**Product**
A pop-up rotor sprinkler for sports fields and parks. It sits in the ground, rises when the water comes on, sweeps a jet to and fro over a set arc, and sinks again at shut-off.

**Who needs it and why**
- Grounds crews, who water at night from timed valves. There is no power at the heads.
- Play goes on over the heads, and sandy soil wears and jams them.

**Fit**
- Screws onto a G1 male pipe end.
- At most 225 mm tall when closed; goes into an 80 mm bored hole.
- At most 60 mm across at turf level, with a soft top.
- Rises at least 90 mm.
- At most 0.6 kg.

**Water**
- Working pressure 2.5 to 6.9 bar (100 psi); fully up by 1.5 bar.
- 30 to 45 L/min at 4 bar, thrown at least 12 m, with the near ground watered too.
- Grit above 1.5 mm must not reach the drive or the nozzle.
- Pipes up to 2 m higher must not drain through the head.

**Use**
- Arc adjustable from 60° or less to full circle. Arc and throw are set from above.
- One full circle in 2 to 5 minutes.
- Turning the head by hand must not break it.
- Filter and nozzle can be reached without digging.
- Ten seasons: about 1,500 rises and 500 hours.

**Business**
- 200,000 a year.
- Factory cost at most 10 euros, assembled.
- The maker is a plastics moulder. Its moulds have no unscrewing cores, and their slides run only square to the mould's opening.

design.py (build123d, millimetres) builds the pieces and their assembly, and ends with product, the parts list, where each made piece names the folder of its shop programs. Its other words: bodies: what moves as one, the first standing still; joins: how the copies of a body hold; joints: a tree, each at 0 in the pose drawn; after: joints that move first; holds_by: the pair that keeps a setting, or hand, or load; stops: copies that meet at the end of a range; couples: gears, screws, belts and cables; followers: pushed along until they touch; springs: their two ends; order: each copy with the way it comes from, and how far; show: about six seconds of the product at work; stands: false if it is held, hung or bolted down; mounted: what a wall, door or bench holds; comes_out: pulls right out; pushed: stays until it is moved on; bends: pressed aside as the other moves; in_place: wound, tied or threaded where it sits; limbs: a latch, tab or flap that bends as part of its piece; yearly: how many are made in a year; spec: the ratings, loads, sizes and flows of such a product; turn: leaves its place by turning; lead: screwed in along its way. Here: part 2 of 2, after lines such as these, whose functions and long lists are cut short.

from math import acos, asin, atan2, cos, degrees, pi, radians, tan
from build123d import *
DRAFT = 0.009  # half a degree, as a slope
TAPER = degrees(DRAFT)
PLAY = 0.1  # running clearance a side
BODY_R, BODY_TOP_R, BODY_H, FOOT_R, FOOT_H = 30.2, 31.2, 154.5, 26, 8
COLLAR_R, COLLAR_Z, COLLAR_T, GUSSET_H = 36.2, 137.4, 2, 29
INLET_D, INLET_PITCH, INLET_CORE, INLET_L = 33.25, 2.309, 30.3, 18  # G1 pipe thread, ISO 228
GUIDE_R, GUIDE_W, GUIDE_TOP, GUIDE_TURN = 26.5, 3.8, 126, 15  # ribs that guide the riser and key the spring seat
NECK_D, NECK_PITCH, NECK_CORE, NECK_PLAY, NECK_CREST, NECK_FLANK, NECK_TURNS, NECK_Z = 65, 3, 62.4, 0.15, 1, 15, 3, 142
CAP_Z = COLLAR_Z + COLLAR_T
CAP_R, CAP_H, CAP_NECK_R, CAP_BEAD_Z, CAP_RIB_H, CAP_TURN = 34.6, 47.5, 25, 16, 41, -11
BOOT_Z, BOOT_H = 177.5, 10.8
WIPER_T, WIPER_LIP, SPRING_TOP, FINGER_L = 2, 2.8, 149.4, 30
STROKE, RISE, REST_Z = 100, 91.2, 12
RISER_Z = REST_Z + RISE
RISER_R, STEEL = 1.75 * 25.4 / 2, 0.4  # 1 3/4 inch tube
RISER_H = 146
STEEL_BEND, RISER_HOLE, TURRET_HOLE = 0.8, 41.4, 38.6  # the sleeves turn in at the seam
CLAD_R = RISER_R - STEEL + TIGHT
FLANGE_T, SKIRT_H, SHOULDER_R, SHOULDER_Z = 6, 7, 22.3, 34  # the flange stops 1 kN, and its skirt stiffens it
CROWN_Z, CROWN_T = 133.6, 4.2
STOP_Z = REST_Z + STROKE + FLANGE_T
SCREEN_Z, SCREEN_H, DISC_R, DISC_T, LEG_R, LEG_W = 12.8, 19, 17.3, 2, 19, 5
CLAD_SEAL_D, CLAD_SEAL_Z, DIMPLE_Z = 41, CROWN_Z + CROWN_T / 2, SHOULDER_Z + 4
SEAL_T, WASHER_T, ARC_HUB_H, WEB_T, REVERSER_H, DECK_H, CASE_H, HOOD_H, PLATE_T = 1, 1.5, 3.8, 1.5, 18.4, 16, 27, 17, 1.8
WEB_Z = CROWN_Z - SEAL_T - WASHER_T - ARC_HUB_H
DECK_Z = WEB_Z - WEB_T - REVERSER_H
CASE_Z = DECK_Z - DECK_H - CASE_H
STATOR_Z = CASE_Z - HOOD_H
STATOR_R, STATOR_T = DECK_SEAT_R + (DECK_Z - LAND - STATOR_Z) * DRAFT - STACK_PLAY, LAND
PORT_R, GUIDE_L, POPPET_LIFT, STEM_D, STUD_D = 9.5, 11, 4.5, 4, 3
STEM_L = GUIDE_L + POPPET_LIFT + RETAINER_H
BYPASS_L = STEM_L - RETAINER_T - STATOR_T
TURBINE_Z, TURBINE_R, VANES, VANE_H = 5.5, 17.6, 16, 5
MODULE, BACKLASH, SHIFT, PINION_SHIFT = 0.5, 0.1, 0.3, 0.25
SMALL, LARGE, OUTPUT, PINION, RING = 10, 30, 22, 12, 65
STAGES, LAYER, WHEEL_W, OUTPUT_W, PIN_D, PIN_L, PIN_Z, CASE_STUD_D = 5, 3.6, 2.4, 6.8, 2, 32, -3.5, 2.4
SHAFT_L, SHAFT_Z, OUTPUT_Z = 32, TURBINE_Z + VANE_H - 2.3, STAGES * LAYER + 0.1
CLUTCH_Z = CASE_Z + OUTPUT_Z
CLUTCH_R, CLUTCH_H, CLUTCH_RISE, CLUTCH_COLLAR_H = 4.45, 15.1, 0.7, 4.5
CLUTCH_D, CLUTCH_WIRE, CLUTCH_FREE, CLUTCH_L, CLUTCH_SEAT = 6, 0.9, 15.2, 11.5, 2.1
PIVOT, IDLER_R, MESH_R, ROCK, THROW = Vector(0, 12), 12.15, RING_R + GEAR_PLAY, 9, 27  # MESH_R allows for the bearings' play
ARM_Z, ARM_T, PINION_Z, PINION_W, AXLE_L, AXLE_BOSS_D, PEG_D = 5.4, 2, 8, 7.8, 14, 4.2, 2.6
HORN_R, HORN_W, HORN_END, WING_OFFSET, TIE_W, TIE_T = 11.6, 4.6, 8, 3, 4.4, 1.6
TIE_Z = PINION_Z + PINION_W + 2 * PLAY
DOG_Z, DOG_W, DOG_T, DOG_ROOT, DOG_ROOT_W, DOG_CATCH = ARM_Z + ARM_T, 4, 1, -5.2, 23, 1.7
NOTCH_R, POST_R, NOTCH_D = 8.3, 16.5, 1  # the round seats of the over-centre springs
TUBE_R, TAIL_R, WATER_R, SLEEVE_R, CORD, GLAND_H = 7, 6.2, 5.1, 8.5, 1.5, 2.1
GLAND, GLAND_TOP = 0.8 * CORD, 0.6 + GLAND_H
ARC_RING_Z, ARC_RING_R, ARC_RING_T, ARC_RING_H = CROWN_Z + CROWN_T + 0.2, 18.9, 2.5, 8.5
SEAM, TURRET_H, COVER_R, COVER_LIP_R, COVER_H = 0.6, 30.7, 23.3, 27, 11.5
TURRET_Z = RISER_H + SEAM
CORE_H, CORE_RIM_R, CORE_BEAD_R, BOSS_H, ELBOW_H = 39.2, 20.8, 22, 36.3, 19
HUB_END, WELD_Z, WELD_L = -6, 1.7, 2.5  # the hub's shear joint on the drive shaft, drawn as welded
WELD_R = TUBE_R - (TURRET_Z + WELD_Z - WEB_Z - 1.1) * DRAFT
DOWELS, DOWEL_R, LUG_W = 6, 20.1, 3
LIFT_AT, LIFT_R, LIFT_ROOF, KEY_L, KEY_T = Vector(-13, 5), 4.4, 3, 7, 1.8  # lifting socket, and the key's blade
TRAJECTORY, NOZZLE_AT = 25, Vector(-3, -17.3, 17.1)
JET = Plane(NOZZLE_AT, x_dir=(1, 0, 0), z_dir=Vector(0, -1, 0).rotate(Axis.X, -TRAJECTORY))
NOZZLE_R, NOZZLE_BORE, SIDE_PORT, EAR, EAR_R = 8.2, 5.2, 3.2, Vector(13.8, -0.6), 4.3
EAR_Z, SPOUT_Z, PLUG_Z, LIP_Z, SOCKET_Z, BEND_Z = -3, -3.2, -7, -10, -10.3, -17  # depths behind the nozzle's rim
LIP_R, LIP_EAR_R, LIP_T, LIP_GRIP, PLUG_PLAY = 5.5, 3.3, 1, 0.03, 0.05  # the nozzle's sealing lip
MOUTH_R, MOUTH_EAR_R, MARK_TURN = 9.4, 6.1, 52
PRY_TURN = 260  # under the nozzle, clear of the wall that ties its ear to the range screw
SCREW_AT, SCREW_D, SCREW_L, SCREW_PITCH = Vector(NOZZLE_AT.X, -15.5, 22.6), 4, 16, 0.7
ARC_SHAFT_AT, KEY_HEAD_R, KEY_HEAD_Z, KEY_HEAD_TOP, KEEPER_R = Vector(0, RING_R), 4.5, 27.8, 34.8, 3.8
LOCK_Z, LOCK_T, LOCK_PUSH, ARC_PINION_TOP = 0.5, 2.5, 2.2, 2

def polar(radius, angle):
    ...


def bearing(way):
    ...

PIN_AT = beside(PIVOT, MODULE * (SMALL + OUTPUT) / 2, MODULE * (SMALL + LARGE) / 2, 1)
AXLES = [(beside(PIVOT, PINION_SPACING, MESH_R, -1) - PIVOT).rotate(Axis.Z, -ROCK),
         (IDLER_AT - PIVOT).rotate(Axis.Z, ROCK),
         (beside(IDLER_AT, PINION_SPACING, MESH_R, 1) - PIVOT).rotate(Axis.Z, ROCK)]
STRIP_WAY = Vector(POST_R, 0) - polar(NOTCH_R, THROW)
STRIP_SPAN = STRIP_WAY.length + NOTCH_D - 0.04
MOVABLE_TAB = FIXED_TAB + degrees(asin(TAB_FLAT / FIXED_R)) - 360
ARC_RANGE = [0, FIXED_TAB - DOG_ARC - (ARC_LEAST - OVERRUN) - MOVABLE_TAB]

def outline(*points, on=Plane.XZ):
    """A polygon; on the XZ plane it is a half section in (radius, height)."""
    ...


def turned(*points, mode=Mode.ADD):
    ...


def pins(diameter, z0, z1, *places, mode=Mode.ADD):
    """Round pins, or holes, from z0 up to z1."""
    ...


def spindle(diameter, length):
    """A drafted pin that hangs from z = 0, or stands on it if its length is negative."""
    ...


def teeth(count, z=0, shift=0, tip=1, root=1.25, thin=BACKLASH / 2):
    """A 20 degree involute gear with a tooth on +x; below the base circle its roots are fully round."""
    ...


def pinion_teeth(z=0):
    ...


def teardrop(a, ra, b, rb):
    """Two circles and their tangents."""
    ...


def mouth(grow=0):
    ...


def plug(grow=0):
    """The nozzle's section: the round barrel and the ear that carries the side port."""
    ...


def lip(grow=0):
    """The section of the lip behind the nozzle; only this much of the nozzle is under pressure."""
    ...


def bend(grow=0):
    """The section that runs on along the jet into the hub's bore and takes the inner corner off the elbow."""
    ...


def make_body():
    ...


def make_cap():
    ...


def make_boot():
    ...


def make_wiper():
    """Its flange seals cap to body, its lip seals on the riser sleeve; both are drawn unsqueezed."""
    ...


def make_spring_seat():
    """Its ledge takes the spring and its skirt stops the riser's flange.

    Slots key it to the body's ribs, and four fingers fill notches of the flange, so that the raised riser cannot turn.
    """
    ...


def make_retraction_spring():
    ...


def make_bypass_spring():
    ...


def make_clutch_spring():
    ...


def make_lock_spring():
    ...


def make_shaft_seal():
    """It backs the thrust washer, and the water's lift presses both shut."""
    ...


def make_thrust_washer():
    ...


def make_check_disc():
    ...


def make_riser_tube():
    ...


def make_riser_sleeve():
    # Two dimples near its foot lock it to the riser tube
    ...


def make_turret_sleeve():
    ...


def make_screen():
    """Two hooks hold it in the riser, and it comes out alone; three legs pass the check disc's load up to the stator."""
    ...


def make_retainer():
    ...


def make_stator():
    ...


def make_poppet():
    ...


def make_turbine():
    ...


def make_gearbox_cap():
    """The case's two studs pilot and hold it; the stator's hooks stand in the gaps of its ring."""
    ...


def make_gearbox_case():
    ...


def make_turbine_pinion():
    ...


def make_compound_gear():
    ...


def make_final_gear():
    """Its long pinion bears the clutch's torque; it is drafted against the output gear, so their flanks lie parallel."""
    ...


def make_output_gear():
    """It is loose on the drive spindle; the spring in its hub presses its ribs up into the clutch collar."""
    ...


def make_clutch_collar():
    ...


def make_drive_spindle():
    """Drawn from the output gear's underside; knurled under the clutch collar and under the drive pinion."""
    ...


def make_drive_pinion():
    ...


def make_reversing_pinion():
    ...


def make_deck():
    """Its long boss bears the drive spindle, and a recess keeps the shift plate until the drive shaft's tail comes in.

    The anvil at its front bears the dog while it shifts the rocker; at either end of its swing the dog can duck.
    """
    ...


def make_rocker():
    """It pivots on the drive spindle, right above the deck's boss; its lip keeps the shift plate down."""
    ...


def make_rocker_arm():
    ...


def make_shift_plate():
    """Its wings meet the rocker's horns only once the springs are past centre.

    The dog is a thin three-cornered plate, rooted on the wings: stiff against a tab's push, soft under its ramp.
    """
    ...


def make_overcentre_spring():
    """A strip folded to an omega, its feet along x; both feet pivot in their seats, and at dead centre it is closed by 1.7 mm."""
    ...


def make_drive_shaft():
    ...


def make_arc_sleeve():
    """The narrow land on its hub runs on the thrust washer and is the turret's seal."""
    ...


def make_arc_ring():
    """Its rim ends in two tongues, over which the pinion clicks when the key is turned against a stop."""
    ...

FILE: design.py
def make_arc_shaft():
    """Drawn from the turret's lower edge, locked; the key enters the slot in its head."""
    foot = ARC_RING_Z + ARC_RING_T - TURRET_Z + LOCK_PUSH
    with BuildPart() as part:
        extrude(pinion_teeth(foot), ARC_PINION_TOP - foot)
        turned((0, ARC_PINION_TOP), (2.35, ARC_PINION_TOP), (2.35, 6), (2, 7), (2, KEY_HEAD_Z), (KEY_HEAD_R, KEY_HEAD_Z + 0.05),
               (KEY_HEAD_R, KEY_HEAD_TOP), (0, KEY_HEAD_TOP))
        pins(2, foot, 0, mode=Mode.SUBTRACT)
        with BuildSketch(Plane.XY.offset(KEY_HEAD_TOP)):
            Rectangle(KEY_L, KEY_T)
        extrude(amount=-5, taper=TAPER, mode=Mode.SUBTRACT)
    return part.part


def jet_height(y):
    return NOZZLE_AT.Z + (NOZZLE_AT.Y - y) * tan(radians(TRAJECTORY))


def over_floor(lift):
    """All that lies above the turret's floor, which follows the jet at the front."""
    return extrude(outline((-30, jet_height(-30) + lift), (1.6, jet_height(1.6) + lift), (30, jet_height(1.6) + lift),
                           (30, 60), (-30, 60), on=Plane.YZ), 30, both=True, mode=Mode.PRIVATE)


def throat():
    # The cored passage from the nozzle to the hub runs level, as the mould's slide does
    sections = [Plane.XZ.offset(depth) * teardrop(Vector(x, 13.3), radius, Vector(2.4, 13.1), side)
                for depth, x, radius, side in ((24, -3, 4.4, 3.5), (7, -3, 4.2, 3.3), (0, -2, 3.7, 3))]
    return loft(sections, ruled=True, mode=Mode.PRIVATE)


def turret_moulding():
    """The core before its nozzle socket is cut."""
    floor, bore, seat, roof = jet_height(1.6), KEY_HEAD_R + 2 * PLAY, LOCK_Z + LOCK_T, BOSS_H - LIFT_ROOF
    with BuildPart() as lower:  # the hollow under the floor
        turned((9, HUB_END), (19.75, HUB_END), (19.4, 30), (9.4, 30))
        add(over_floor(-0.9), mode=Mode.SUBTRACT)
        for depth, section in (EAR_Z, mouth(1.1)), (PLUG_Z, plug(1.4)), (SOCKET_Z, lip(1.6)), (BEND_Z, bend(1.6)):
            extrude(JET.offset(depth - 1.5) * section, 12, mode=Mode.SUBTRACT)
        add(Pos(ARC_SHAFT_AT + Vector(0, 0, floor)) * spindle(13, floor - LOCK_Z), mode=Mode.SUBTRACT)
        add(Pos(LIFT_AT) * spindle(2 * LIFT_R, -roof))
    with BuildPart() as standing:  # barrel, elbow and bosses above it
        extrude(JET.offset(8) * mouth(2.75), -26, taper=7)
        extrude(outline((20, -30), (20, -9), (13, -4.2), (-7, -3.8), (-11.5, -6.5), (-17, -9), (-17, -30), on=Plane.XY), 34,
                taper=TAPER, mode=Mode.INTERSECT)
        turned((0, 0), (8.7, 0), (8.4, ELBOW_H - 1), (6, ELBOW_H + 1.8), (0, ELBOW_H + 1.8))
        for place, radius, base in (SCREW_AT, SCREW_D, 22), (ARC_SHAFT_AT, 6.6, floor), (LIFT_AT, LIFT_R + 1.9, floor):
            with Locations((place.X, place.Y, base)):
                Cone(radius + (BOSS_H - base) * DRAFT, radius, BOSS_H - base, align=(Align.CENTER, Align.CENTER, Align.MIN))
    with BuildPart() as upper:  # the hollow round them
        turned((0, 0), (19, 0), (19.4, CORE_H), (0, CORE_H))
        add(over_floor(0.9), mode=Mode.INTERSECT)
        add(standing.part, mode=Mode.SUBTRACT)
    with BuildPart() as part:
        turned((0, HUB_END), (9.5, HUB_END), (9.5, STEEL), (CLAD_R - STEEL_BEND, STEEL), (CLAD_R, STEEL + STEEL_BEND),
               (CLAD_R, TURRET_H - 0.05), (CORE_RIM_R, TURRET_H), (CORE_RIM_R, TURRET_H + 2.3), (CORE_BEAD_R, TURRET_H + 2.4),
               (CORE_BEAD_R, TURRET_H + 3), (CORE_RIM_R, TURRET_H + 5), (CORE_RIM_R, CORE_H), (0, CORE_H))
        add([upper.part, lower.part, throat()], mode=Mode.SUBTRACT)
        turned((0, HUB_END), (WELD_R + (WELD_Z - HUB_END) * DRAFT, HUB_END), (WELD_R, WELD_Z), (6.2, WELD_Z), (6, 13),
               (4.6, ELBOW_H), (0, ELBOW_H), mode=Mode.SUBTRACT)
        with Locations(Pos(ARC_SHAFT_AT) * Rot(Z=ARC_TURN)):
            add(Pos(Z=KEY_HEAD_TOP) * spindle(2 * bore, KEY_HEAD_TOP - seat), mode=Mode.SUBTRACT)
            lock = teeth(PINION, LOCK_Z, PINION_SHIFT, tip=1.15, root=1, thin=-2 * PLAY)
            add(extrude(lock, LOCK_T, mode=Mode.PRIVATE), mode=Mode.SUBTRACT)
        pins(2 * KEEPER_R, KEY_HEAD_TOP, BOSS_H, ARC_SHAFT_AT, mode=Mode.SUBTRACT)  # this lip is staked over the arc shaft's head
        with BuildSketch(Plane.XY.offset(roof)), Locations(LIFT_AT):  # the key goes in, turns a quarter, and lifts the riser
            Circle(2)
            Rectangle(KEY_L + 0.4, KEY_T + 0.4)
        extrude(amount=LIFT_ROOF, mode=Mode.SUBTRACT)
        with Locations((SCREW_AT.X, SCREW_AT.Y, BOSS_H)):
            add(spindle(0.85 * SCREW_D, BOSS_H - SCREW_AT.Z), mode=Mode.SUBTRACT)
        with Locations((CORE_RIM_R, 0, CORE_H)):  # takes the cover's lug
            Box(4, LUG_W + 2 * PLAY, 5, mode=Mode.SUBTRACT)
        with BuildSketch(Plane.XY.offset(STEEL)), PolarLocations(DOWEL_R, DOWELS):
            Rectangle(0.8, LUG_W)
        extrude(amount=-0.9)
    return part.part


def socket_steps():
    """Depth and section of the mouth, of the guide for the nozzle's plug, of the seat for its lip, and of the bend."""
    return (EAR_Z, mouth(-0.1)), (PLUG_Z, plug(PLUG_PLAY)), (SOCKET_Z, lip(-LIP_GRIP)), (BEND_Z, bend())


def make_turret_core():
    with BuildPart() as part:
        add(turret_moulding())
        for depth, section in socket_steps():
            extrude(JET.offset(depth) * section, 25, mode=Mode.SUBTRACT)
    return part.part


def pry_slot():
    """It is open from behind and leaves a bridge in the rim, under which a blade hooks."""
    with BuildPart() as part:
        with BuildSketch(Plane.XY.offset(PLUG_Z)), PolarLocations(NOZZLE_R, 1, PRY_TURN):
            Rectangle(3, 2.6)
        extrude(amount=-PLUG_Z - 1.5, taper=1)
    return part.part

def make_nozzle():
    """Drawn along its jet, the rim on z = 0; the plug guides it, and the thin lip behind seals."""
    floor, bore = PLUG_Z + 1.5, NOZZLE_BORE / 2
    with BuildPart() as part:
        extrude(Plane.XY.offset(PLUG_Z) * lip(), LIP_Z - PLUG_Z)
        chamfer(part.faces().sort_by(Axis.Z)[0].edges(), 0.3)
        extrude(Plane.XY.offset(EAR_Z) * plug(), PLUG_Z - EAR_Z, taper=TAPER)
        with BuildSketch(Plane.XY.offset(EAR_Z)):
            Circle(NOZZLE_R - 0.1)
            with Locations((NOZZLE_R + 0.4, 0)):
                Rectangle(2, 10, mode=Mode.SUBTRACT)
        extrude(amount=-EAR_Z, taper=1)
        with BuildSketch():
            Circle(NOZZLE_R - 1.25)
            with Locations((NOZZLE_R - 0.8, 0)):
                Rectangle(2, 10, mode=Mode.SUBTRACT)
        extrude(amount=floor, taper=1, mode=Mode.SUBTRACT)
        with BuildSketch(Plane.XY.offset(floor)), Locations((0, NOZZLE_R - 1.4)):  # pad behind the range screw
            Rectangle(SCREW_D + 0.6, 1.6)
        extrude(amount=-floor, taper=1)
        with BuildSketch(Plane.XY.offset(EAR_Z)):  # a tab on the pad widens the screw's seat
            with Locations((0, NOZZLE_R)):
                Rectangle(SCREW_D + 1.8, 3.2)
            Circle(MOUTH_R - 0.3, mode=Mode.INTERSECT)
        extrude(amount=0.5 - EAR_Z, taper=1)
        with Locations(polar(NOZZLE_R - 1.1, -62) + Vector(0, 0, floor / 2)):  # nib
            Cone(0.8, 0.7, -floor)
        with BuildSketch(Plane.XY.offset(floor)), PolarLocations(NOZZLE_R - 1.25, 1, MARK_TURN):  # raised mark beside the pad
            Rectangle(1, 2.6)
        extrude(amount=-floor - 1.5, taper=1)
        add(pry_slot(), mode=Mode.SUBTRACT)
        extrude(Plane.XY.offset(LIP_Z) * lip(-LIP_T), PLUG_Z - LIP_Z, taper=1, mode=Mode.SUBTRACT)
        extrude(Plane.XY.offset(PLUG_Z) * teardrop(Vector(10.4, -0.5), 2.2, EAR, 2.2), EAR_Z - 1.5 - PLUG_Z, taper=1,
                mode=Mode.SUBTRACT)
        turned((0, floor), (bore + 1.1, floor), (bore + 0.9, SPOUT_Z), (0, SPOUT_Z))
        turned((0, PLUG_Z), (bore + 1, PLUG_Z), (bore + 0.05, floor), (bore, SPOUT_Z), (0, SPOUT_Z), mode=Mode.SUBTRACT)
        with BuildSketch(), Locations(EAR - Vector(0.3, 0)):
            Rectangle(SIDE_PORT, SIDE_PORT)
        extrude(amount=PLUG_Z, mode=Mode.SUBTRACT)
        with Locations(JET.location.inverse() * Pos(SCREW_AT)):  # the saddle that bears on the range screw
            Cylinder(SCREW_D / 2 + 0.05, 12, mode=Mode.SUBTRACT)
    return part.part

def make_cover():
    ceiling, grip = CORE_H - TURRET_H, CORE_RIM_R - 0.45
    with BuildPart() as part:
        with BuildSketch(Plane.XZ) as section:
            with BuildLine():
                RadiusArc((0, COVER_H), (COVER_R, COVER_H - 0.7), 390)
                Polyline((0, COVER_H), (0, ceiling), (grip, ceiling), (grip, 5), (CORE_BEAD_R, 3),
                         (CORE_BEAD_R, 2.4), (grip, 2.3), (grip, 0), (COVER_LIP_R - 0.2, 0), (COVER_LIP_R, 1))
                FilletPolyline((COVER_LIP_R, 1), (COVER_LIP_R, 4.4), (COVER_R, 4.4), radius=2.8)
                Line((COVER_R, 4.4), (COVER_R, COVER_H - 0.7))
            make_face()
            fillet(section.vertices().sort_by(Axis.Y)[-2], 1.6)
        revolve(axis=Axis.Z)
        with BuildSketch(Plane.XY.offset(ceiling)):  # cross slits for the key
            with Locations((SCREW_AT.X, SCREW_AT.Y), ARC_SHAFT_AT, LIFT_AT):
                Rectangle(KEY_L, 1)
                Rectangle(1, KEY_L)
        extrude(amount=COVER_H, mode=Mode.SUBTRACT)
        with Locations((CORE_RIM_R - 0.8, 0, ceiling - 1)):  # a lug lines the slits up with the core
            Box(2, LUG_W, 2.4)
    return part.part


def make_o_ring(bore):
    with BuildPart() as part:
        Torus((bore + CORD) / 2, CORD / 2)
    return part.part


def make_pin(length):
    with BuildPart() as part:
        pins(PIN_D, 0, length)
        chamfer(part.edges().filter_by(GeomType.CIRCLE), 0.2)
    return part.part


def make_turbine_shaft():
    """Knurled under the turbine and under its pinion."""
    return make_pin(SHAFT_L)


def make_range_screw():
    with BuildPart() as part:
        pins(SCREW_D, -SCREW_L, 0)
        chamfer(part.edges().sort_by(Axis.Z)[0], 0.5)
        with BuildSketch():
            RegularPolygon(1, 6, major_radius=False)
        extrude(amount=-2.5, mode=Mode.SUBTRACT)
    return part.part


def meshed(turn, count, mate, way):
    """How far a gear is turned that lies along `way` from one with `count` teeth."""
    return bearing(way) + 180 + 180 / mate - (turn - bearing(way)) * count / mate


def ring_meshed(turn, place):
    return bearing(place) + (turn - bearing(place)) * RING / PINION


def at(z, place=Vector(), turn=0):
    """A place in the riser."""
    return Location((place.X, place.Y, RISER_Z + z), (0, 0, turn))


# Tooth phases, from the bull gear back to the turbine
PINIONS = [PIVOT + axle.rotate(Axis.Z, ROCK) for axle in AXLES]
PINION_TURNS = [ring_meshed(0, PINIONS[0])]
DRIVE_TURN = meshed(PINION_TURNS[0], PINION, PINION, PIVOT - PINIONS[0])
PINION_TURNS.append(meshed(DRIVE_TURN, PINION, PINION, PINIONS[1] - PIVOT))
PINION_TURNS.append(meshed(PINION_TURNS[1], PINION, PINION, PINIONS[2] - PINIONS[1]))
GEARS = [Vector() if i % 2 else PIN_AT for i in range(STAGES)]
GEAR_TURNS = [meshed(DRIVE_TURN, OUTPUT, SMALL, PIN_AT - PIVOT)]
for i in reversed(range(STAGES)):
    GEAR_TURNS.insert(0, meshed(GEAR_TURNS[0], LARGE, SMALL, PIN_AT - 2 * GEARS[i]) % 360)
ARC_TURN = ring_meshed(MOVABLE_TAB, ARC_SHAFT_AT)
STRIP_MID = Vector(POST_R, 0) - STRIP_WAY / 2

if __name__ == "__main__":
    gear, pinion, strip, retainer = make_compound_gear(), make_reversing_pinion(), make_overcentre_spring(), make_retainer()
    axle = make_pin(AXLE_L)
    assembly = Compound(children=[
        Location() * make_body(),  # Body-1
        Location((0, 0, CAP_Z), (0, 0, CAP_TURN)) * make_cap(),  # Cap-1
        Location((0, 0, BOOT_Z), (0, 0, CAP_TURN)) * make_boot(),  # Cap boot-1
        Location((0, 0, BODY_H)) * make_wiper(),  # Wiper seal-1
        Location((0, 0, STOP_Z), (0, 0, GUIDE_TURN)) * make_spring_seat(),  # Spring seat-1
        at(FLANGE_T) * make_retraction_spring(),  # Retraction spring-1
        at(0) * make_riser_tube(),  # Riser tube-1
        at(CLAD_SEAL_Z) * make_o_ring(CLAD_SEAL_D),  # Cladding O-ring-1
        at(RISER_H) * Rot(X=180) * make_riser_sleeve(),  # Riser sleeve-1
        at(SCREEN_Z) * make_screen(),  # Screen-1
        at(SCREEN_Z - DISC_T) * make_check_disc(),  # Check disc-1
        at(SCREEN_Z - DISC_T) * Rot(X=180) * retainer,  # Retainer-1
        at(STATOR_Z - STEM_L) * retainer,  # Retainer-2
        at(STATOR_Z) * make_stator(),  # Stator-1
        at(STATOR_Z) * make_poppet(),  # Bypass poppet-1
        at(STATOR_Z - STATOR_T - BYPASS_L) * make_bypass_spring(),  # Bypass spring-1
        at(STATOR_Z + TURBINE_Z) * make_turbine(),  # Turbine-1
        at(STATOR_Z + SHAFT_Z) * make_turbine_shaft(),  # Turbine shaft-1
        at(CASE_Z + 0.1, turn=GEAR_TURNS[0]) * make_turbine_pinion(),  # Turbine pinion-1
        at(STATOR_Z) * make_gearbox_cap(),  # Gearbox cap-1
        at(CASE_Z) * make_gearbox_case(),  # Gearbox case-1
        at(CASE_Z + PIN_Z, PIN_AT) * make_pin(PIN_L),  # Gear pin-1
        *[at(CASE_Z + 0.1 + i * LAYER, GEARS[i], GEAR_TURNS[i + 1]) * gear for i in range(STAGES - 1)],  # Compound gear
        at(CLUTCH_Z - LAYER, PIN_AT, GEAR_TURNS[-1]) * make_final_gear(),  # Final gear-1
        at(CLUTCH_Z, PIVOT, DRIVE_TURN) * make_output_gear(),  # Output gear-1
        at(CLUTCH_Z, PIVOT) * make_drive_spindle(),  # Drive spindle-1
        at(CLUTCH_Z + CLUTCH_SEAT, PIVOT) * make_clutch_spring(),  # Clutch spring-1
        at(CLUTCH_Z + CLUTCH_H, PIVOT, DRIVE_TURN) * make_clutch_collar(),  # Clutch collar-1
        at(DECK_Z + PINION_Z, PIVOT, DRIVE_TURN) * make_drive_pinion(),  # Drive pinion-1
        at(DECK_Z) * make_deck(),  # Deck-1
        at(DECK_Z, PIVOT, ROCK) * make_rocker(),  # Rocker-1
        at(DECK_Z + TIE_Z, PIVOT, ROCK) * make_rocker_arm(),  # Rocker arm-1
        *[at(DECK_Z + TIE_Z + TIE_T - AXLE_L, place) * axle for place in PINIONS],  # Axle
        *[at(DECK_Z + PINION_Z, place, turn) * pinion for place, turn in zip(PINIONS, PINION_TURNS)],  # Reversing pinion
        at(DECK_Z, turn=THROW) * make_shift_plate(),  # Shift plate-1
        *[at(DECK_Z + 0.2, side * STRIP_MID, bearing(STRIP_WAY)) * strip for side in (1, -1)],  # Over-centre spring
        at(WEB_Z) * make_drive_shaft(),  # Drive shaft-1
        at(WEB_Z, turn=MOVABLE_TAB) * make_arc_sleeve(),  # Arc sleeve-1
        at(WEB_Z + GLAND_TOP - GLAND_H / 2) * make_o_ring(2 * TUBE_R),  # Shaft O-ring-1
        at(CROWN_Z - SEAL_T - WASHER_T) * make_thrust_washer(),  # Thrust washer-1
        at(CROWN_Z - SEAL_T) * make_shaft_seal(),  # Shaft seal-1
        at(ARC_RING_Z, turn=MOVABLE_TAB) * make_arc_ring(),  # Arc ring-1
        at(TURRET_Z) * make_turret_core(),  # Turret core-1
        at(TURRET_Z) * make_turret_sleeve(),  # Turret sleeve-1
        at(TURRET_Z, ARC_SHAFT_AT, ARC_TURN) * make_arc_shaft(),  # Arc shaft-1
        at(TURRET_Z + LOCK_Z + LOCK_T, ARC_SHAFT_AT) * make_lock_spring(),  # Lock spring-1
        at(TURRET_Z) * JET.location * make_nozzle(),  # Nozzle-1
        at(TURRET_Z + SCREW_AT.Z + SCREW_L, SCREW_AT) * make_range_screw(),  # Range screw-1
        at(TURRET_Z + TURRET_H) * make_cover(),  # Top cover-1
    ])


def made(name, material, finish, **more):
    return {name: {"folder": name.lower().replace(" ", "_").replace("-", ""), "material": material, "finish": finish, **more}}


def point(z, place=Vector()):
    return [place.X, place.Y, RISER_Z + z]


def hinge(name, on, z, place=Vector(), **more):
    return {"name": name, "type": "hinge", "on": on, "moves": name, "at": point(z, place), "axis": [0, 0, 1], **more}


def couple(follows, drive, ratio, *between):
    return {"follows": follows, "drive": drive, "ratio": ratio, "between": list(between)}


def above(*copies, travel=40):
    return {"put": list(copies), "from": [0, 0, 1], "travel": travel}


def below(*copies, travel=40):
    return {"put": list(copies), "from": [0, 0, -1], "travel": travel}


ACETAL, STAINLESS = "acetal (POM)", "stainless steel 304"
REDUCTION = (LARGE / SMALL) ** STAGES * OUTPUT / SMALL * RING / PINION
INNER = ["Spring seat", "Retainer", "Stator", "Turbine", "Turbine pinion", "Gearbox cap", "Compound gear", "Final gear",
         "Output gear", "Clutch collar", "Drive pinion", "Deck", "Rocker", "Rocker arm", "Reversing pinion", "Shift plate",
         "Drive shaft", "Arc sleeve", "Arc ring", "Arc shaft"]
STAKED = ["Screen", "Bypass poppet", "Gearbox case"]
STEELS = ["Retraction spring", "Bypass spring", "Clutch spring", "Lock spring", "Turbine shaft", "Drive spindle"]
TRAIN = ["Turbine pinion-1", *[f"Compound gear-{i}" for i in range(1, STAGES)], "Final gear-1"]
AXLE_PINS = [f"Axle-{i + 1}" for i in range(3)]

product = {
    "name": "Pop-up rotor sprinkler",
    "yearly": 200000,
    "pieces": {
        **made("Body", "ABS", "black plastic", threads=[
            {"male": False, "d": INLET_D, "pitch": INLET_PITCH, "from": [0, 0, 0], "to": [0, 0, INLET_L]}]),
        **made("Cap", "ABS", "black plastic"),
        **made("Cap boot", "rubber EPDM", "black rubber"),
        **made("Top cover", "rubber EPDM", "black rubber"),
        **made("Wiper seal", "rubber EPDM", "black rubber"),
        **made("Check disc", "rubber EPDM", "black rubber"),
        **made("Shaft seal", "rubber NBR", "black rubber"),
        **made("Riser tube", "ABS", "black plastic"),
        **made("Riser sleeve", STAINLESS, "polished stainless steel", set=True),
        **made("Turret sleeve", STAINLESS, "polished stainless steel"),
        **made("Turret core", ACETAL, "black plastic", set=True),
        **made("Nozzle", "ASA", "#12a074 plastic"),
        **made("Over-centre spring", "stainless spring steel 301", "stainless steel", flexible=True),
        **{name: piece for name in STEELS for piece in made(name, STAINLESS, "stainless steel").values()},
        **{name: piece for name in INNER for piece in made(name, ACETAL, "white plastic").values()},
        **{name: piece for name in STAKED for piece in made(name, ACETAL, "white plastic", set=True).values()},
        "Gear pin": {"bought": f"ISO2338 {PIN_D}x{PIN_L}", "material": STAINLESS, "finish": "stainless steel"},
        "Thrust washer": {"bought": f"PTFE washer DIN 7603 A 17 x 21 x {WASHER_T}", "material": "PTFE", "finish": "white plastic"},
        "Axle": {"bought": f"ISO2338 {PIN_D}x{AXLE_L}", "material": STAINLESS, "finish": "stainless steel"},
        "Range screw": {"bought": f"thread-forming hex socket set screw M{SCREW_D}x{SCREW_L}", "material": STAINLESS,
                        "finish": "stainless steel", "threads": [
            {"male": True, "d": SCREW_D, "pitch": -SCREW_PITCH, "from": [0, 0, 0], "to": [0, 0, -SCREW_L]}]},
        "Shaft O-ring": {"bought": f"ORING {2 * TUBE_R:g}x{CORD}", "material": "rubber NBR"},
        "Cladding O-ring": {"bought": f"ORING {CLAD_SEAL_D}x{CORD}", "material": "rubber NBR"},
    },
    "stands": False,
    "mounted": ["Body-1"],
    "bodies": {
        "frame": ["Body-1", "Wiper seal-1", "Spring seat-1", "Retraction spring-1"],
        "lid": ["Cap-1", "Cap boot-1"],
        "riser": ["Riser tube-1", "Riser sleeve-1", "Screen-1", "Check disc-1", "Retainer-1", "Stator-1", "Bypass spring-1",
                  "Gearbox cap-1", "Gearbox case-1", "Gear pin-1", "Deck-1", "Over-centre spring-1", "Over-centre spring-2",
                  "Thrust washer-1", "Shaft seal-1", "Cladding O-ring-1"],
        "poppet": ["Bypass poppet-1", "Retainer-2"],
        "turbine": ["Turbine-1", "Turbine shaft-1", "Turbine pinion-1"],
        **{f"gear {i + 1}": [TRAIN[i + 1]] for i in range(STAGES)},
        # The output gear ratchets under the collar when the turret is held or forced; here they turn as one
        "output": ["Output gear-1", "Clutch spring-1", "Drive spindle-1", "Clutch collar-1", "Drive pinion-1"],
        "rocker": ["Rocker-1", "Rocker arm-1", *AXLE_PINS],
        **{f"pinion {i + 1}": [f"Reversing pinion-{i + 1}"] for i in range(3)},
        "shift": ["Shift plate-1"],
        "turret": ["Turret core-1", "Turret sleeve-1", "Drive shaft-1", "Shaft O-ring-1", "Lock spring-1",
                   "Nozzle-1", "Top cover-1"],
        "arc": ["Arc sleeve-1", "Arc ring-1"],
        "arc key": ["Arc shaft-1"],
        "screw": ["Range screw-1"],
    },
    "joins": [
        ["Cap boot-1", "Cap-1", "snap"], ["Top cover-1", "Turret core-1", "snap"],
        *[[piece, "Riser tube-1", "snap"] for piece in ("Deck-1", "Stator-1", "Screen-1")],
        ["Riser sleeve-1", "Riser tube-1", "stake"],  # pressed on, then rolled over at the top and dimpled at the foot
        ["Screen-1", "Retainer-1", "stake"], ["Bypass poppet-1", "Retainer-2", "stake"],
        ["Gearbox case-1", "Gearbox cap-1", "stake"], ["Gear pin-1", "Gearbox cap-1", "press"],
        *[[axle, plate, "press"] for axle in AXLE_PINS for plate in ("Rocker-1", "Rocker arm-1")],
        ["Turbine-1", "Turbine shaft-1", "press"], ["Turbine pinion-1", "Turbine shaft-1", "press"],  # on its knurls
        ["Clutch collar-1", "Drive spindle-1", "press"], ["Drive pinion-1", "Drive spindle-1", "press"],  # on its knurls
        ["Arc ring-1", "Arc sleeve-1", "press"],  # two keys carry the torque, and the turret's hub keeps it down
        ["Turret sleeve-1", "Turret core-1", "press"],  # keyed by the dowels
        ["Nozzle-1", "Turret core-1", "press"],  # a light push fit on its lip; the range screw bears the pressure
        ["Turret core-1", "Drive shaft-1", "weld"],  # spin welded on the shear joint, with an oriented stop
    ],

    "joints": [
        {"name": "cap", "type": "screw", "on": "frame", "moves": "lid", "at": [0, 0, CAP_Z], "axis": [0, 0, 1], "pitch": NECK_PITCH,
         "range": [0, (NECK_TURNS + 1.5) * 360], "comes_out": True, "holds_by": ["Cap-1", "Wiper seal-1"]},
        {"name": "lift", "type": "slide", "on": "frame", "moves": "riser", "at": point(0), "axis": [0, 0, 1],
         "range": [-RISE, STROKE - RISE], "holds_by": "load"},
        {"name": "bypass", "type": "slide", "on": "riser", "moves": "poppet", "at": point(STATOR_Z), "axis": [0, 0, 1],
         "range": [0, POPPET_LIFT], "holds_by": "load"},
        hinge("turbine", "riser", CASE_Z, holds_by="load"),  # the jets turn it anticlockwise
        *[hinge(f"gear {i + 1}", "riser", CASE_Z + i * LAYER + 2, GEARS[i]) for i in range(STAGES)],
        hinge("output", "riser", DECK_Z, PIVOT),
        hinge("rocker", "riser", DECK_Z + ARM_Z, PIVOT, range=[-2 * ROCK, 0]),
        *[hinge(f"pinion {i + 1}", "rocker", DECK_Z + PINION_Z + 2, PINIONS[i]) for i in range(3)],
        hinge("shift", "riser", DECK_Z + 1, range=[-2 * THROW, 0]),
        hinge("turret", "riser", CROWN_Z),
        hinge("arc", "turret", CROWN_Z, range=ARC_RANGE),  # from full circle down to the least arc
        {"name": "key", "type": "turn-slide", "on": "turret", "moves": "arc key", "at": point(TURRET_Z + BOSS_H, ARC_SHAFT_AT),
         "axis": [0, 0, 1], "range": {"slide": [-LOCK_PUSH, 0], "turn": [a * RING / PINION for a in ARC_RANGE]},
         "after": {"key.slide": -LOCK_PUSH}, "holds_by": ["Turret core-1", "Arc shaft-1"]},
        # From breaking the jet to freeing the nozzle; it has no stop and can be wound further
        {"name": "throw", "type": "screw", "on": "turret", "moves": "screw", "at": point(TURRET_Z + BOSS_H, SCREW_AT),
         "axis": [0, 0, 1], "pitch": SCREW_PITCH, "range": [-6.5 * 360, 6.5 * 360]},
    ],
    "stops": [
        {"joint": "cap", "at": 0, "between": ["Cap-1", "Body-1"]},
        {"joint": "lift", "at": -RISE, "between": ["Check disc-1", "Body-1"]},
        {"joint": "lift", "at": STROKE - RISE, "between": ["Riser tube-1", "Spring seat-1"]},
        {"joint": "bypass", "at": 0, "between": ["Bypass poppet-1", "Stator-1"]},
        {"joint": "bypass", "at": POPPET_LIFT, "between": ["Retainer-2", "Stator-1"]},
        *[{"joint": "rocker", "at": a, "between": ["Rocker-1", "Deck-1"]} for a in (-2 * ROCK, 0)],
        *[{"joint": "arc", "at": a, "between": ["Arc sleeve-1", "Drive shaft-1"]} for a in ARC_RANGE],
        {"joint": "key.slide", "at": -LOCK_PUSH, "between": ["Arc shaft-1", "Arc ring-1"]},
        {"joint": "key.slide", "at": 0, "between": ["Arc shaft-1", "Turret core-1"]},
    ],
    "couples": [
        *[couple(f"gear {i + 1}", f"gear {i}" if i else "turbine", -SMALL / LARGE, TRAIN[i + 1], TRAIN[i]) for i in range(STAGES)],
        couple("output", f"gear {STAGES}", -SMALL / OUTPUT, "Output gear-1", TRAIN[-1]),
        couple("pinion 1", "output", -1, "Reversing pinion-1", "Drive pinion-1"),
        couple("pinion 2", "output", -1, "Reversing pinion-2", "Drive pinion-1"),
        couple("pinion 3", "pinion 2", -1, "Reversing pinion-3", "Reversing pinion-2"),
        # At a part circle the tabs throw shift plate and rocker over, and pinion 3 drives in place of pinion 1
        couple("turret", "pinion 1", PINION / RING, "Drive shaft-1", "Reversing pinion-1"),
        couple("arc", "key.turn", PINION / RING, "Arc ring-1", "Arc shaft-1"),
    ],
    "followers": [{"joint": "rocker", "between": ["Rocker-1", "Shift plate-1"], "pushed": True},
                  {"joint": "dog", "between": ["dog", "Drive shaft-1", "Arc sleeve-1"], "toward": -1}],
    "bends": [["Top cover-1", "Range screw-1"]],  # backed out, the screw parts the slit
    "limbs": [{"name": "dog", "of": "Shift plate-1", "box": [[-12, -20, ARM_Z], [12, DOG_ROOT - 0.1, DOG_Z + 0.1]],
               "at": point(DECK_Z + DOG_Z - DOG_T / 2, polar(-DOG_ROOT, THROW - 90)), "axis": list(polar(1, THROW)),
               "range": [0, 9]}],

    "springs": [
        {"copy": "Retraction spring-1", "from": ["riser", point(FLANGE_T)], "to": ["frame", [0, 0, SPRING_TOP]]},
        {"copy": "Bypass spring-1", "from": ["poppet", point(STATOR_Z - STATOR_T - BYPASS_L)],
         "to": ["riser", point(STATOR_Z - STATOR_T)]},
        {"copy": "Lock spring-1", "from": ["turret", point(TURRET_Z + LOCK_Z + LOCK_T, ARC_SHAFT_AT)],
         "to": ["arc key", point(TURRET_Z + KEY_HEAD_Z, ARC_SHAFT_AT)]},
        *[{"copy": f"Over-centre spring-{i + 1}",
           "from": ["shift", point(DECK_Z + ARM_Z / 2, side * (STRIP_MID - STRIP_WAY.normalized() * STRIP_SPAN / 2))],
           "to": ["riser", point(DECK_Z + ARM_Z / 2, side * (STRIP_MID + STRIP_WAY.normalized() * STRIP_SPAN / 2))]}
          for i, side in enumerate((1, -1))],
    ],
    "order": [
        {"group": "spindle", "steps": [{"put": ["Turbine shaft-1"]}, above("Turbine pinion-1")]},
        {"group": "train", "steps": [
            {"put": ["Gearbox cap-1"]}, above("Gear pin-1"), above("@spindle"), *[above(gear) for gear in TRAIN[1:]]]},
        {"group": "clutch", "steps": [
            {"put": ["Drive spindle-1"]}, above("Clutch spring-1", travel=50), above("Output gear-1", travel=50),
            above("Clutch collar-1")]},
        {"group": "rocker", "steps": [{"put": ["Rocker-1"]}, above(*AXLE_PINS)]},
        {"group": "drive", "steps": [
            # A fixture holds the springs squeezed until the shift plate is down
            {"put": ["Deck-1"]}, above("Over-centre spring-1", "Over-centre spring-2"), above("Shift plate-1"), above("@rocker"),
            below("Gearbox case-1"), below("@clutch", travel=70), above("Drive pinion-1"),
            above("Reversing pinion-1", "Reversing pinion-2"), above("Reversing pinion-3"), above("Rocker arm-1"),
            below("@train"), below("Turbine-1")]},
        {"group": "shaft", "steps": [
            {"put": ["Drive shaft-1"]}, above("Shaft O-ring-1"), above("Arc sleeve-1"), above("Thrust washer-1"),
            above("Shaft seal-1")]},
        {"group": "valve", "steps": [
            {"put": ["Stator-1"]}, above("Bypass poppet-1"), below("Bypass spring-1"), below("Retainer-2")]},
        {"group": "filter", "steps": [{"put": ["Screen-1"]}, below("Check disc-1"), below("Retainer-1")]},
        {"group": "head", "steps": [{"put": ["Turret core-1"]}, below("Turret sleeve-1")]},
        {"group": "inner", "steps": [
            {"put": ["Riser tube-1"]}, {"put": ["Cladding O-ring-1"], "in_place": "opened"},  # stretched into its groove
            above("Riser sleeve-1", travel=120), below("@shaft", travel=160),
            # The riser is still empty: a mandrel in the bull gear backs the shaft for the arc ring, and spins it for the weld
            above("Arc ring-1"), above("@head"),
            below("@drive", travel=140), below("@valve", travel=80), below("@filter", travel=60),
            above("Lock spring-1", travel=45), above("Arc shaft-1", travel=55),
            {"put": ["Nozzle-1"], "from": list(JET.z_dir), "travel": 25}, above("Range screw-1")]},
        {"group": "lid", "steps": [{"put": ["Cap-1"]}, above("Cap boot-1")]},
        {"put": ["Body-1"]}, above("@inner", travel=70), above("Retraction spring-1", travel=190),
        above("Spring seat-1", travel=210), above("Wiper seal-1", travel=150),
        {"put": ["@lid"], "path": [[0, 0, (NECK_TURNS + 2) * NECK_PITCH], [0, 0, 145]], "lead": NECK_PITCH, "at": [0, 0, CAP_Z]},
        above("Top cover-1"),
    ],
    "show": [
        {"move": {"lift": -RISE}, "seconds": 1},
        {"move": {"lift": STROKE - RISE, "bypass": 2}, "seconds": 1},
        {"move": {"turbine": REDUCTION * 360}, "seconds": 4, "steady": True},
        {"move": {"lift": 0, "bypass": 0}, "seconds": 0.4},
    ],
    "spec": {
        "size": [2 * COLLAR_R, 2 * COLLAR_R, RISER_Z + TURRET_Z + TURRET_H + COVER_H],
        "mates": [["Body-1", "G1"]],
        "loads": [{"in": "Body-1", "bar": 6.9}],
        "flows": [{"of": "water", "bar": 6.9, "in": [0, 0, 10], "out": list(JET.offset(-4).origin + Vector(point(TURRET_Z))),
                   "open": {"lift": 0}, "shut": {"lift": -RISE}, "bore": NOZZLE_BORE}],
    },
}
